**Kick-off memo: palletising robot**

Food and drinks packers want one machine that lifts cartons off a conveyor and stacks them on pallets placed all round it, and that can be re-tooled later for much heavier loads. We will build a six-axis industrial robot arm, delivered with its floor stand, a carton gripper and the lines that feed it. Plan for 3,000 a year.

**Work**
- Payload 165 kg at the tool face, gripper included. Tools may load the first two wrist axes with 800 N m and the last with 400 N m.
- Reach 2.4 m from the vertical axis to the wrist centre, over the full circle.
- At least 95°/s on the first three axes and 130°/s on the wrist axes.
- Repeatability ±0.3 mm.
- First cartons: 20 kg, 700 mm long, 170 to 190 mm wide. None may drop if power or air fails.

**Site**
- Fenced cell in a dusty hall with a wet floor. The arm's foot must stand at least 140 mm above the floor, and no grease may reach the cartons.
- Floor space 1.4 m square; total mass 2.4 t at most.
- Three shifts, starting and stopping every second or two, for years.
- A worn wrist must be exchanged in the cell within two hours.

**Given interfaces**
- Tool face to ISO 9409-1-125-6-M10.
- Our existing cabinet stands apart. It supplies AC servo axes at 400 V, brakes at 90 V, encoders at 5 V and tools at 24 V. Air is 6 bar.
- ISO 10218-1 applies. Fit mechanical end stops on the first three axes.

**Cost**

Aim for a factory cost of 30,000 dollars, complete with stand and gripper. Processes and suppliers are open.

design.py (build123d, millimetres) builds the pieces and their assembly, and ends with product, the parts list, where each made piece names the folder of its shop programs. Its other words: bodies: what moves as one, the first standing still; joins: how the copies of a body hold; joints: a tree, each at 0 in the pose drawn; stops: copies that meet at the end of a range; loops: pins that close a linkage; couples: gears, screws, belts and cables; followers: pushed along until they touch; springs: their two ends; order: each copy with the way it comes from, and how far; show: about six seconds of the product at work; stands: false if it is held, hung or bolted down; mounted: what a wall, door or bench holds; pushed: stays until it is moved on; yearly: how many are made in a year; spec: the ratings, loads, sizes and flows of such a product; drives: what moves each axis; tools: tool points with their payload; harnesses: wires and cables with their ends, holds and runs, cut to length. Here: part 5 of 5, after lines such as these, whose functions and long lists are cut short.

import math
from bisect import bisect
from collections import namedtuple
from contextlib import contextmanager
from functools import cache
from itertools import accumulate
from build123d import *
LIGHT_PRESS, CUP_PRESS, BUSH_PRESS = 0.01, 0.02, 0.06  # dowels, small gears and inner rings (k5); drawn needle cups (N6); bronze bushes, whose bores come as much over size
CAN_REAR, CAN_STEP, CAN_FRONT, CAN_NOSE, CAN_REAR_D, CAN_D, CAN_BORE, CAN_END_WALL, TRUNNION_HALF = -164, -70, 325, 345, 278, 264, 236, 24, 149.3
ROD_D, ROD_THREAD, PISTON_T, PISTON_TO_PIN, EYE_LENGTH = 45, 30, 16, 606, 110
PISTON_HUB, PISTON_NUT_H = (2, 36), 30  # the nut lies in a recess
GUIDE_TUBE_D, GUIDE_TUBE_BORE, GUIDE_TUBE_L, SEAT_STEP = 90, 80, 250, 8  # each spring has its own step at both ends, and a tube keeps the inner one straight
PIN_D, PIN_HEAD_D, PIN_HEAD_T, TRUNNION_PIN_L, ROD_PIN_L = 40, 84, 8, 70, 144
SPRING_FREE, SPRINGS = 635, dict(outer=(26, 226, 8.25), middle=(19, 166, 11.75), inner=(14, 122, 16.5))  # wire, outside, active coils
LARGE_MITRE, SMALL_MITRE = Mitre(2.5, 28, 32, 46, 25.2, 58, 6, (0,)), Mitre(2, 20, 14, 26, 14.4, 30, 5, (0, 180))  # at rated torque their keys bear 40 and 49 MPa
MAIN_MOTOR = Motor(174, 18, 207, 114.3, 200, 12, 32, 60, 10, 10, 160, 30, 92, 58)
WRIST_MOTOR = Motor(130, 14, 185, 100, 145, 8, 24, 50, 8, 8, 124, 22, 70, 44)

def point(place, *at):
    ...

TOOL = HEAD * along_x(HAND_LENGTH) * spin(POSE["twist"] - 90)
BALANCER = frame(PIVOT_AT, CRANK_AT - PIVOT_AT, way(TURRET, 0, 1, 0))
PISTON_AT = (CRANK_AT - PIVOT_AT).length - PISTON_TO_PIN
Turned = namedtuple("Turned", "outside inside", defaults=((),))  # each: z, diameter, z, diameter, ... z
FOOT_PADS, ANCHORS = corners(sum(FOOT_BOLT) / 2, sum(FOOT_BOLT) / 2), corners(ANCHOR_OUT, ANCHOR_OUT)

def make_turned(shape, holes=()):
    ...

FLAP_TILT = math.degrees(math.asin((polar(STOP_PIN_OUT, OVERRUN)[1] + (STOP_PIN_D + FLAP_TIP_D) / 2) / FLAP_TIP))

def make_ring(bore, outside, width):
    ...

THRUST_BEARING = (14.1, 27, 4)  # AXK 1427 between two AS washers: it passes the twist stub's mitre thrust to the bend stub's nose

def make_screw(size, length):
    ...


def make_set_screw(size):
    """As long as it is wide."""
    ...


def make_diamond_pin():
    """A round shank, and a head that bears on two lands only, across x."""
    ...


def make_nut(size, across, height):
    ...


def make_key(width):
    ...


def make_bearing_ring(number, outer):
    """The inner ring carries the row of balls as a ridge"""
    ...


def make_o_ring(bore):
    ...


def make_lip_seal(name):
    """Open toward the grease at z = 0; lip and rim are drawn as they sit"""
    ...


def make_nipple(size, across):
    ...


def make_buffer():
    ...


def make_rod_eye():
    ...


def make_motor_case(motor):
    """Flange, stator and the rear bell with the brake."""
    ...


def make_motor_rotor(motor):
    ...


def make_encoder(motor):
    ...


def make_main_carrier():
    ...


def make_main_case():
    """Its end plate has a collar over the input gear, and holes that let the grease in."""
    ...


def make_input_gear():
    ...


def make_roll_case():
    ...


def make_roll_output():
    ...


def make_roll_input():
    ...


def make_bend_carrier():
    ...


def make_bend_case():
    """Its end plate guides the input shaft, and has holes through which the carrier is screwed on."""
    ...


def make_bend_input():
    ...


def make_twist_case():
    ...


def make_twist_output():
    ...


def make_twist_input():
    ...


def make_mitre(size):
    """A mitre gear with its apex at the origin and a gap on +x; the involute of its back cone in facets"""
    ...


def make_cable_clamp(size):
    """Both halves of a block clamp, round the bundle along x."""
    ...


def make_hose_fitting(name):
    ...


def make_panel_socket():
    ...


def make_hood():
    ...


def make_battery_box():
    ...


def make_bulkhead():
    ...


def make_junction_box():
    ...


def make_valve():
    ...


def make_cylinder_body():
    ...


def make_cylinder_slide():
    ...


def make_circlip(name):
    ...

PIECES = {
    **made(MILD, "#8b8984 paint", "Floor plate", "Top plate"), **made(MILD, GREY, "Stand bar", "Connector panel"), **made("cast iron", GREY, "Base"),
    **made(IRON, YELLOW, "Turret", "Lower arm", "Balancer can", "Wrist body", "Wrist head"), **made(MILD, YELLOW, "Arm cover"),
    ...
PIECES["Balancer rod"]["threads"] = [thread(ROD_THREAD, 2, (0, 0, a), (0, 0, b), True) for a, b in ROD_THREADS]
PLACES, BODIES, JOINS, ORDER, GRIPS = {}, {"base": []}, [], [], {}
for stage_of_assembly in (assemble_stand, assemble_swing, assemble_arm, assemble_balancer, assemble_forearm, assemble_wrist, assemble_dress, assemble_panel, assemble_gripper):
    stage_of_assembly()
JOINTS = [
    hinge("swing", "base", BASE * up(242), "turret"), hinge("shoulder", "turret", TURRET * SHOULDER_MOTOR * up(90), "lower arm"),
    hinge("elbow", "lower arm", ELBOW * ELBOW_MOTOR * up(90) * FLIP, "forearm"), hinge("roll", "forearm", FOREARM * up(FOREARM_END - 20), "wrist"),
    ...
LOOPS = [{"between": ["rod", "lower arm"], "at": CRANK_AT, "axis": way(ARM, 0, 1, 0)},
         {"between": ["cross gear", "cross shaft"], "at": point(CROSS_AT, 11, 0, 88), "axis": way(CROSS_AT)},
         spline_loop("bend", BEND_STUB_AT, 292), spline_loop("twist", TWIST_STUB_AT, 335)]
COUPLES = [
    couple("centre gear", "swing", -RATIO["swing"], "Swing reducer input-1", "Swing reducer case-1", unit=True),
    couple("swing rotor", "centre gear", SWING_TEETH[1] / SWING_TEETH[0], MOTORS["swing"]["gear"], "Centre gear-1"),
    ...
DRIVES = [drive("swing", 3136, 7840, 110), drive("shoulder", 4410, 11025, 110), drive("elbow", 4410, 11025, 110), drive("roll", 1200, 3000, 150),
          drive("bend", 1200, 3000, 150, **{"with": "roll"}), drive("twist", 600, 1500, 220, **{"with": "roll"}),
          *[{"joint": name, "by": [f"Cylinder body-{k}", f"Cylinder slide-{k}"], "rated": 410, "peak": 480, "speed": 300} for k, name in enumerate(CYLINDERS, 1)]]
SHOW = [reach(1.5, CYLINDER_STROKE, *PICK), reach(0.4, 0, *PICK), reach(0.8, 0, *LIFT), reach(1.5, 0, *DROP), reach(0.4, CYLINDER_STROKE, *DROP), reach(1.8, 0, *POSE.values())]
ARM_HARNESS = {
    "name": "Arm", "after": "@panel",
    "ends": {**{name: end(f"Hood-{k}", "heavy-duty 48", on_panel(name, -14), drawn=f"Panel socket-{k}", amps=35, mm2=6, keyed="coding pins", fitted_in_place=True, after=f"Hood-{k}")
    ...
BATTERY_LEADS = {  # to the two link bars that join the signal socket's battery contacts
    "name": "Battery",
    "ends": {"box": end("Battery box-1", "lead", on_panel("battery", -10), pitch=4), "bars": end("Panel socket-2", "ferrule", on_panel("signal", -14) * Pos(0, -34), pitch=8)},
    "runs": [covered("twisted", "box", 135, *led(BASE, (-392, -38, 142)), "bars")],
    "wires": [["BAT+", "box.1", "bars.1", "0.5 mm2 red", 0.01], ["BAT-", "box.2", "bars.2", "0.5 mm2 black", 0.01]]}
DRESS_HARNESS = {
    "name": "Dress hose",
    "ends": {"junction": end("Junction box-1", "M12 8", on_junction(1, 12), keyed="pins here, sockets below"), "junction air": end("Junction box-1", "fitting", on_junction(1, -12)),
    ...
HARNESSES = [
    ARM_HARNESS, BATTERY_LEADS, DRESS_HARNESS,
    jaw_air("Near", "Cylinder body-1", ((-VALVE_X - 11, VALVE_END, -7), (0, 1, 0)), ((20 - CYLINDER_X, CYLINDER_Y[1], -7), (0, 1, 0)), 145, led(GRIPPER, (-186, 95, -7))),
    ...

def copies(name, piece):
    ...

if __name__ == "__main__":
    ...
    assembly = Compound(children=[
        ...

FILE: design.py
        *copies("Large cable clamp", make_cable_clamp("large")),  # Large cable clamp
        *copies("Medium cable clamp", make_cable_clamp("medium")),  # Medium cable clamp
        *copies("Small cable clamp", make_cable_clamp("small")),  # Small cable clamp
        *copies("Buffer", make_buffer()),  # Buffer
        *copies("Grease nipple", make_nipple(6, 7)),  # Grease nipple
        *copies("Pin nipple", make_nipple(12, 14)),  # Pin nipple
        *copies("Set screw M6", make_set_screw(6)),  # Set screw M6
        *copies("Set screw M12", make_set_screw(12)),  # Set screw M12
        *copies("Set screw M16", make_set_screw(16)),  # Set screw M16
        *copies("Panel socket", make_panel_socket()),  # Panel socket
        *copies("Battery box", make_battery_box()),  # Battery box
        *copies("Tool socket", make_bulkhead()),  # Tool socket
        *copies("Panel nut", make_nut(20, 24, 6)),  # Panel nut
        *copies("Air union", make_bulkhead()),  # Air union
        *copies("Earth lock washer", make_ring(6.4, 11, 0.7)),  # Earth lock washer
        *copies("Hood", make_hood()),  # Hood
        *copies("Main reducer case", make_main_case()),  # Main reducer case
        *copies("Main reducer carrier", make_main_carrier()),  # Main reducer carrier
        *copies("O ring 320", make_o_ring(320)),  # O ring 320
        *copies("Main motor", make_motor_case(MAIN_MOTOR)),  # Main motor
        *copies("Main rotor", make_motor_rotor(MAIN_MOTOR)),  # Main rotor
        *copies("Main encoder", make_encoder(MAIN_MOTOR)),  # Main encoder
        *copies("O ring 118", make_o_ring(118)),  # O ring 118
        *copies("Key 10", make_key(10)),  # Key 10
        *copies("Input gear", make_input_gear()),  # Input gear
        *copies("Large end washer", make_ring(10.5, 40, 4)),  # Large end washer
        *copies("Rod bush", make_turned(Turned((-40, 55 + BUSH_PRESS, 0, 66, 8), (-40, ROD_D + BUSH_PRESS, 8)))),  # Rod bush
        *copies("Trunnion bush", make_turned(Turned((-20, 48 + BUSH_PRESS, 0, 58, 2.5), (-20, PIN_D + BUSH_PRESS, 2.5)))),  # Trunnion bush
        *copies("Piston nut", make_nut(ROD_THREAD, 46, PISTON_NUT_H)),  # Piston nut
        *copies("Rod eye", make_rod_eye()),  # Rod eye
        *copies("Hub washer", make_ring(17, 28, 2.5)),  # Hub washer
        *copies("O ring 176", make_o_ring(176)),  # O ring 176
        *copies("Diamond pin", make_diamond_pin()),  # Diamond pin
        *copies("Dowel", make_turned(Turned((0, 10 + LIGHT_PRESS, 24)))),  # Dowel
        *copies("Roll reducer case", make_roll_case()),  # Roll reducer case
        *copies("Roll reducer output", make_roll_output()),  # Roll reducer output
        *copies("Roll reducer input", make_roll_input()),  # Roll reducer input
        *copies("O ring 160", make_o_ring(160)),  # O ring 160
        *copies("Bearing 6013 inner", make_bearing_ring("6013", False)),  # Bearing 6013 inner
        *copies("Bearing 6013 outer", make_bearing_ring("6013", True)),  # Bearing 6013 outer
        *copies("Roll circlip", make_circlip("roll")),  # Roll circlip
        *copies("Bearing 6808 inner", make_bearing_ring("6808", False)),  # Bearing 6808 inner
        *copies("Bearing 6808 outer", make_bearing_ring("6808", True)),  # Bearing 6808 outer
        *copies("Bend circlip", make_circlip("bend")),  # Bend circlip
        *copies("Bearing 6902 inner", make_bearing_ring("6902", False)),  # Bearing 6902 inner
        *copies("Bearing 6902 outer", make_bearing_ring("6902", True)),  # Bearing 6902 outer
        *copies("Twist circlip", make_circlip("twist")),  # Twist circlip
        *copies("Wrist motor", make_motor_case(WRIST_MOTOR)),  # Wrist motor
        *copies("Wrist rotor", make_motor_rotor(WRIST_MOTOR)),  # Wrist rotor
        *copies("Wrist encoder", make_encoder(WRIST_MOTOR)),  # Wrist encoder
        *copies("O ring 104", make_o_ring(104)),  # O ring 104
        *copies("Key 8", make_key(8)),  # Key 8
        *copies("Small end washer", make_ring(8.4, 34, 3)),  # Small end washer
        *copies("Bearing 6208 inner", make_bearing_ring("6208", False)),  # Bearing 6208 inner
        *copies("Bearing 6208 outer", make_bearing_ring("6208", True)),  # Bearing 6208 outer
        *copies("Front needle bearing", make_ring(14.03, 20, 12)),  # Front needle bearing
        *copies("Key 6", make_key(6)),  # Key 6
        *copies("Large mitre gear", make_mitre(LARGE_MITRE)),  # Large mitre gear
        *copies("Rear needle bearing", make_ring(15.03, 21, 14)),  # Rear needle bearing
        *copies("Thrust bearing", make_ring(*THRUST_BEARING)),  # Thrust bearing
        *copies("Key 5", make_key(5)),  # Key 5
        *copies("Small mitre gear", make_mitre(SMALL_MITRE)),  # Small mitre gear
        *copies("Mitre washer", make_ring(4.3, 18, 1.5)),  # Mitre washer
        *copies("Bend reducer case", make_bend_case()),  # Bend reducer case
        *copies("Bend reducer carrier", make_bend_carrier()),  # Bend reducer carrier
        *copies("Bend reducer input", make_bend_input()),  # Bend reducer input
        *copies("O ring 124", make_o_ring(124)),  # O ring 124
        *copies("Bearing 6204 inner", make_bearing_ring("6204", False)),  # Bearing 6204 inner
        *copies("Bearing 6204 outer", make_bearing_ring("6204", True)),  # Bearing 6204 outer
        *copies("Barrel seal", make_lip_seal("barrel")),  # Barrel seal
        *copies("Cheek seal", make_lip_seal("cheek")),  # Cheek seal
        *copies("Bearing 6907 inner", make_bearing_ring("6907", False)),  # Bearing 6907 inner
        *copies("Bearing 6907 outer", make_bearing_ring("6907", True)),  # Bearing 6907 outer
        *copies("Small dowel", make_turned(Turned((0, 6 + LIGHT_PRESS, 16)))),  # Small dowel
        *copies("Twist reducer case", make_twist_case()),  # Twist reducer case
        *copies("Twist reducer output", make_twist_output()),  # Twist reducer output
        *copies("Twist reducer input", make_twist_input()),  # Twist reducer input
        *copies("O ring 128", make_o_ring(128)),  # O ring 128
        *copies("Junction box", make_junction_box()),  # Junction box
        *copies("Fine cable clamp", make_cable_clamp("fine")),  # Fine cable clamp
        *copies("Hose clamp", make_hose_fitting("Hose clamp")),  # Hose clamp
        *copies("Hose guide", make_hose_fitting("Hose guide")),  # Hose guide
        *copies("Valve block", make_valve()),  # Valve block
        *copies("Cylinder body", make_cylinder_body()),  # Cylinder body
        *copies("Cylinder slide", make_cylinder_slide()),  # Cylinder slide
        *copies("Screw M4x10", make_screw(4, 10)),  # Screw M4x10
        *copies("Screw M5x12", make_screw(5, 12)),  # Screw M5x12
        *copies("Screw M6x10", make_screw(6, 10)),  # Screw M6x10
        *copies("Screw M6x12", make_screw(6, 12)),  # Screw M6x12
        *copies("Screw M6x16", make_screw(6, 16)),  # Screw M6x16
        *copies("Screw M6x20", make_screw(6, 20)),  # Screw M6x20
        *copies("Screw M6x40", make_screw(6, 40)),  # Screw M6x40
        *copies("Screw M6x45", make_screw(6, 45)),  # Screw M6x45
        *copies("Screw M6x50", make_screw(6, 50)),  # Screw M6x50
        *copies("Screw M6x55", make_screw(6, 55)),  # Screw M6x55
        *copies("Screw M6x60", make_screw(6, 60)),  # Screw M6x60
        *copies("Screw M6x65", make_screw(6, 65)),  # Screw M6x65
        *copies("Screw M8x12", make_screw(8, 12)),  # Screw M8x12
        *copies("Screw M8x16", make_screw(8, 16)),  # Screw M8x16
        *copies("Screw M8x20", make_screw(8, 20)),  # Screw M8x20
        *copies("Screw M8x25", make_screw(8, 25)),  # Screw M8x25
        *copies("Screw M8x35", make_screw(8, 35)),  # Screw M8x35
        *copies("Screw M8x40", make_screw(8, 40)),  # Screw M8x40
        *copies("Screw M8x45", make_screw(8, 45)),  # Screw M8x45
        *copies("Screw M8x70", make_screw(8, 70)),  # Screw M8x70
        *copies("Screw M10x40", make_screw(10, 40)),  # Screw M10x40
        *copies("Screw M10x45", make_screw(10, 45)),  # Screw M10x45
        *copies("Screw M10x70", make_screw(10, 70)),  # Screw M10x70
        *copies("Screw M10x80", make_screw(10, 80)),  # Screw M10x80
        *copies("Screw M10x90", make_screw(10, 90)),  # Screw M10x90
        *copies("Screw M10x100", make_screw(10, 100)),  # Screw M10x100
        *copies("Screw M12x35", make_screw(12, 35)),  # Screw M12x35
        *copies("Screw M12x50", make_screw(12, 50)),  # Screw M12x50
        *copies("Screw M16x50", make_screw(16, 50)),  # Screw M16x50
        *copies("Screw M16x55", make_screw(16, 55)),  # Screw M16x55
        *copies("Screw M16x160", make_screw(16, 160)),  # Screw M16x160
        *copies("Screw M20x65", make_screw(20, 65)),  # Screw M20x65
    ])

product = {
    "name": "Six-axis industrial robot, 165 kg",
    "yearly": 3000,
    "pieces": PIECES,
    "bodies": BODIES,
    "joins": JOINS,
    "joints": JOINTS,
    "loops": LOOPS,
    "couples": COUPLES,
    "drives": DRIVES,
    "followers": [{"joint": "stop flap", "between": ["Stop flap-1", "Stop pin-1"], "pushed": True}],
    "stops": [{"joint": "stop flap", "at": side * FLAP_TILT, "between": ["Stop flap-1", f"Stop pin-{k}"]} for k, side in enumerate((-1, 1), 2)],
    "springs": [{"copy": f"{name.title()} spring-1", "from": ["balancer", point(BALANCER, 0, 0, CAN_FRONT - CAN_END_WALL + k * SEAT_STEP)],
                 "to": ["rod", point(BALANCER, 0, 0, PISTON_AT + k * SEAT_STEP)]} for k, name in enumerate(SPRINGS)],
    "tools": [{"on": "Tool flange-1", "at": point(TOOL), "payload_kg": 165}],
    "harnesses": HARNESSES,
    "order": ORDER,
    "show": SHOW,
    "stands": False,
    "mounted": ["Floor plate-1", *[f"Anchor rod-{k}" for k in range(1, len(ANCHORS) + 1)]],  # anchored, inside a fenced cell
    # 1170 kg of robot, with estimates of 945 kg for the stand and 30 kg for gripper and tray
    "spec": {"grams": 2145000, "mates": [["Tool flange-1", "PCD 125"]]},
}
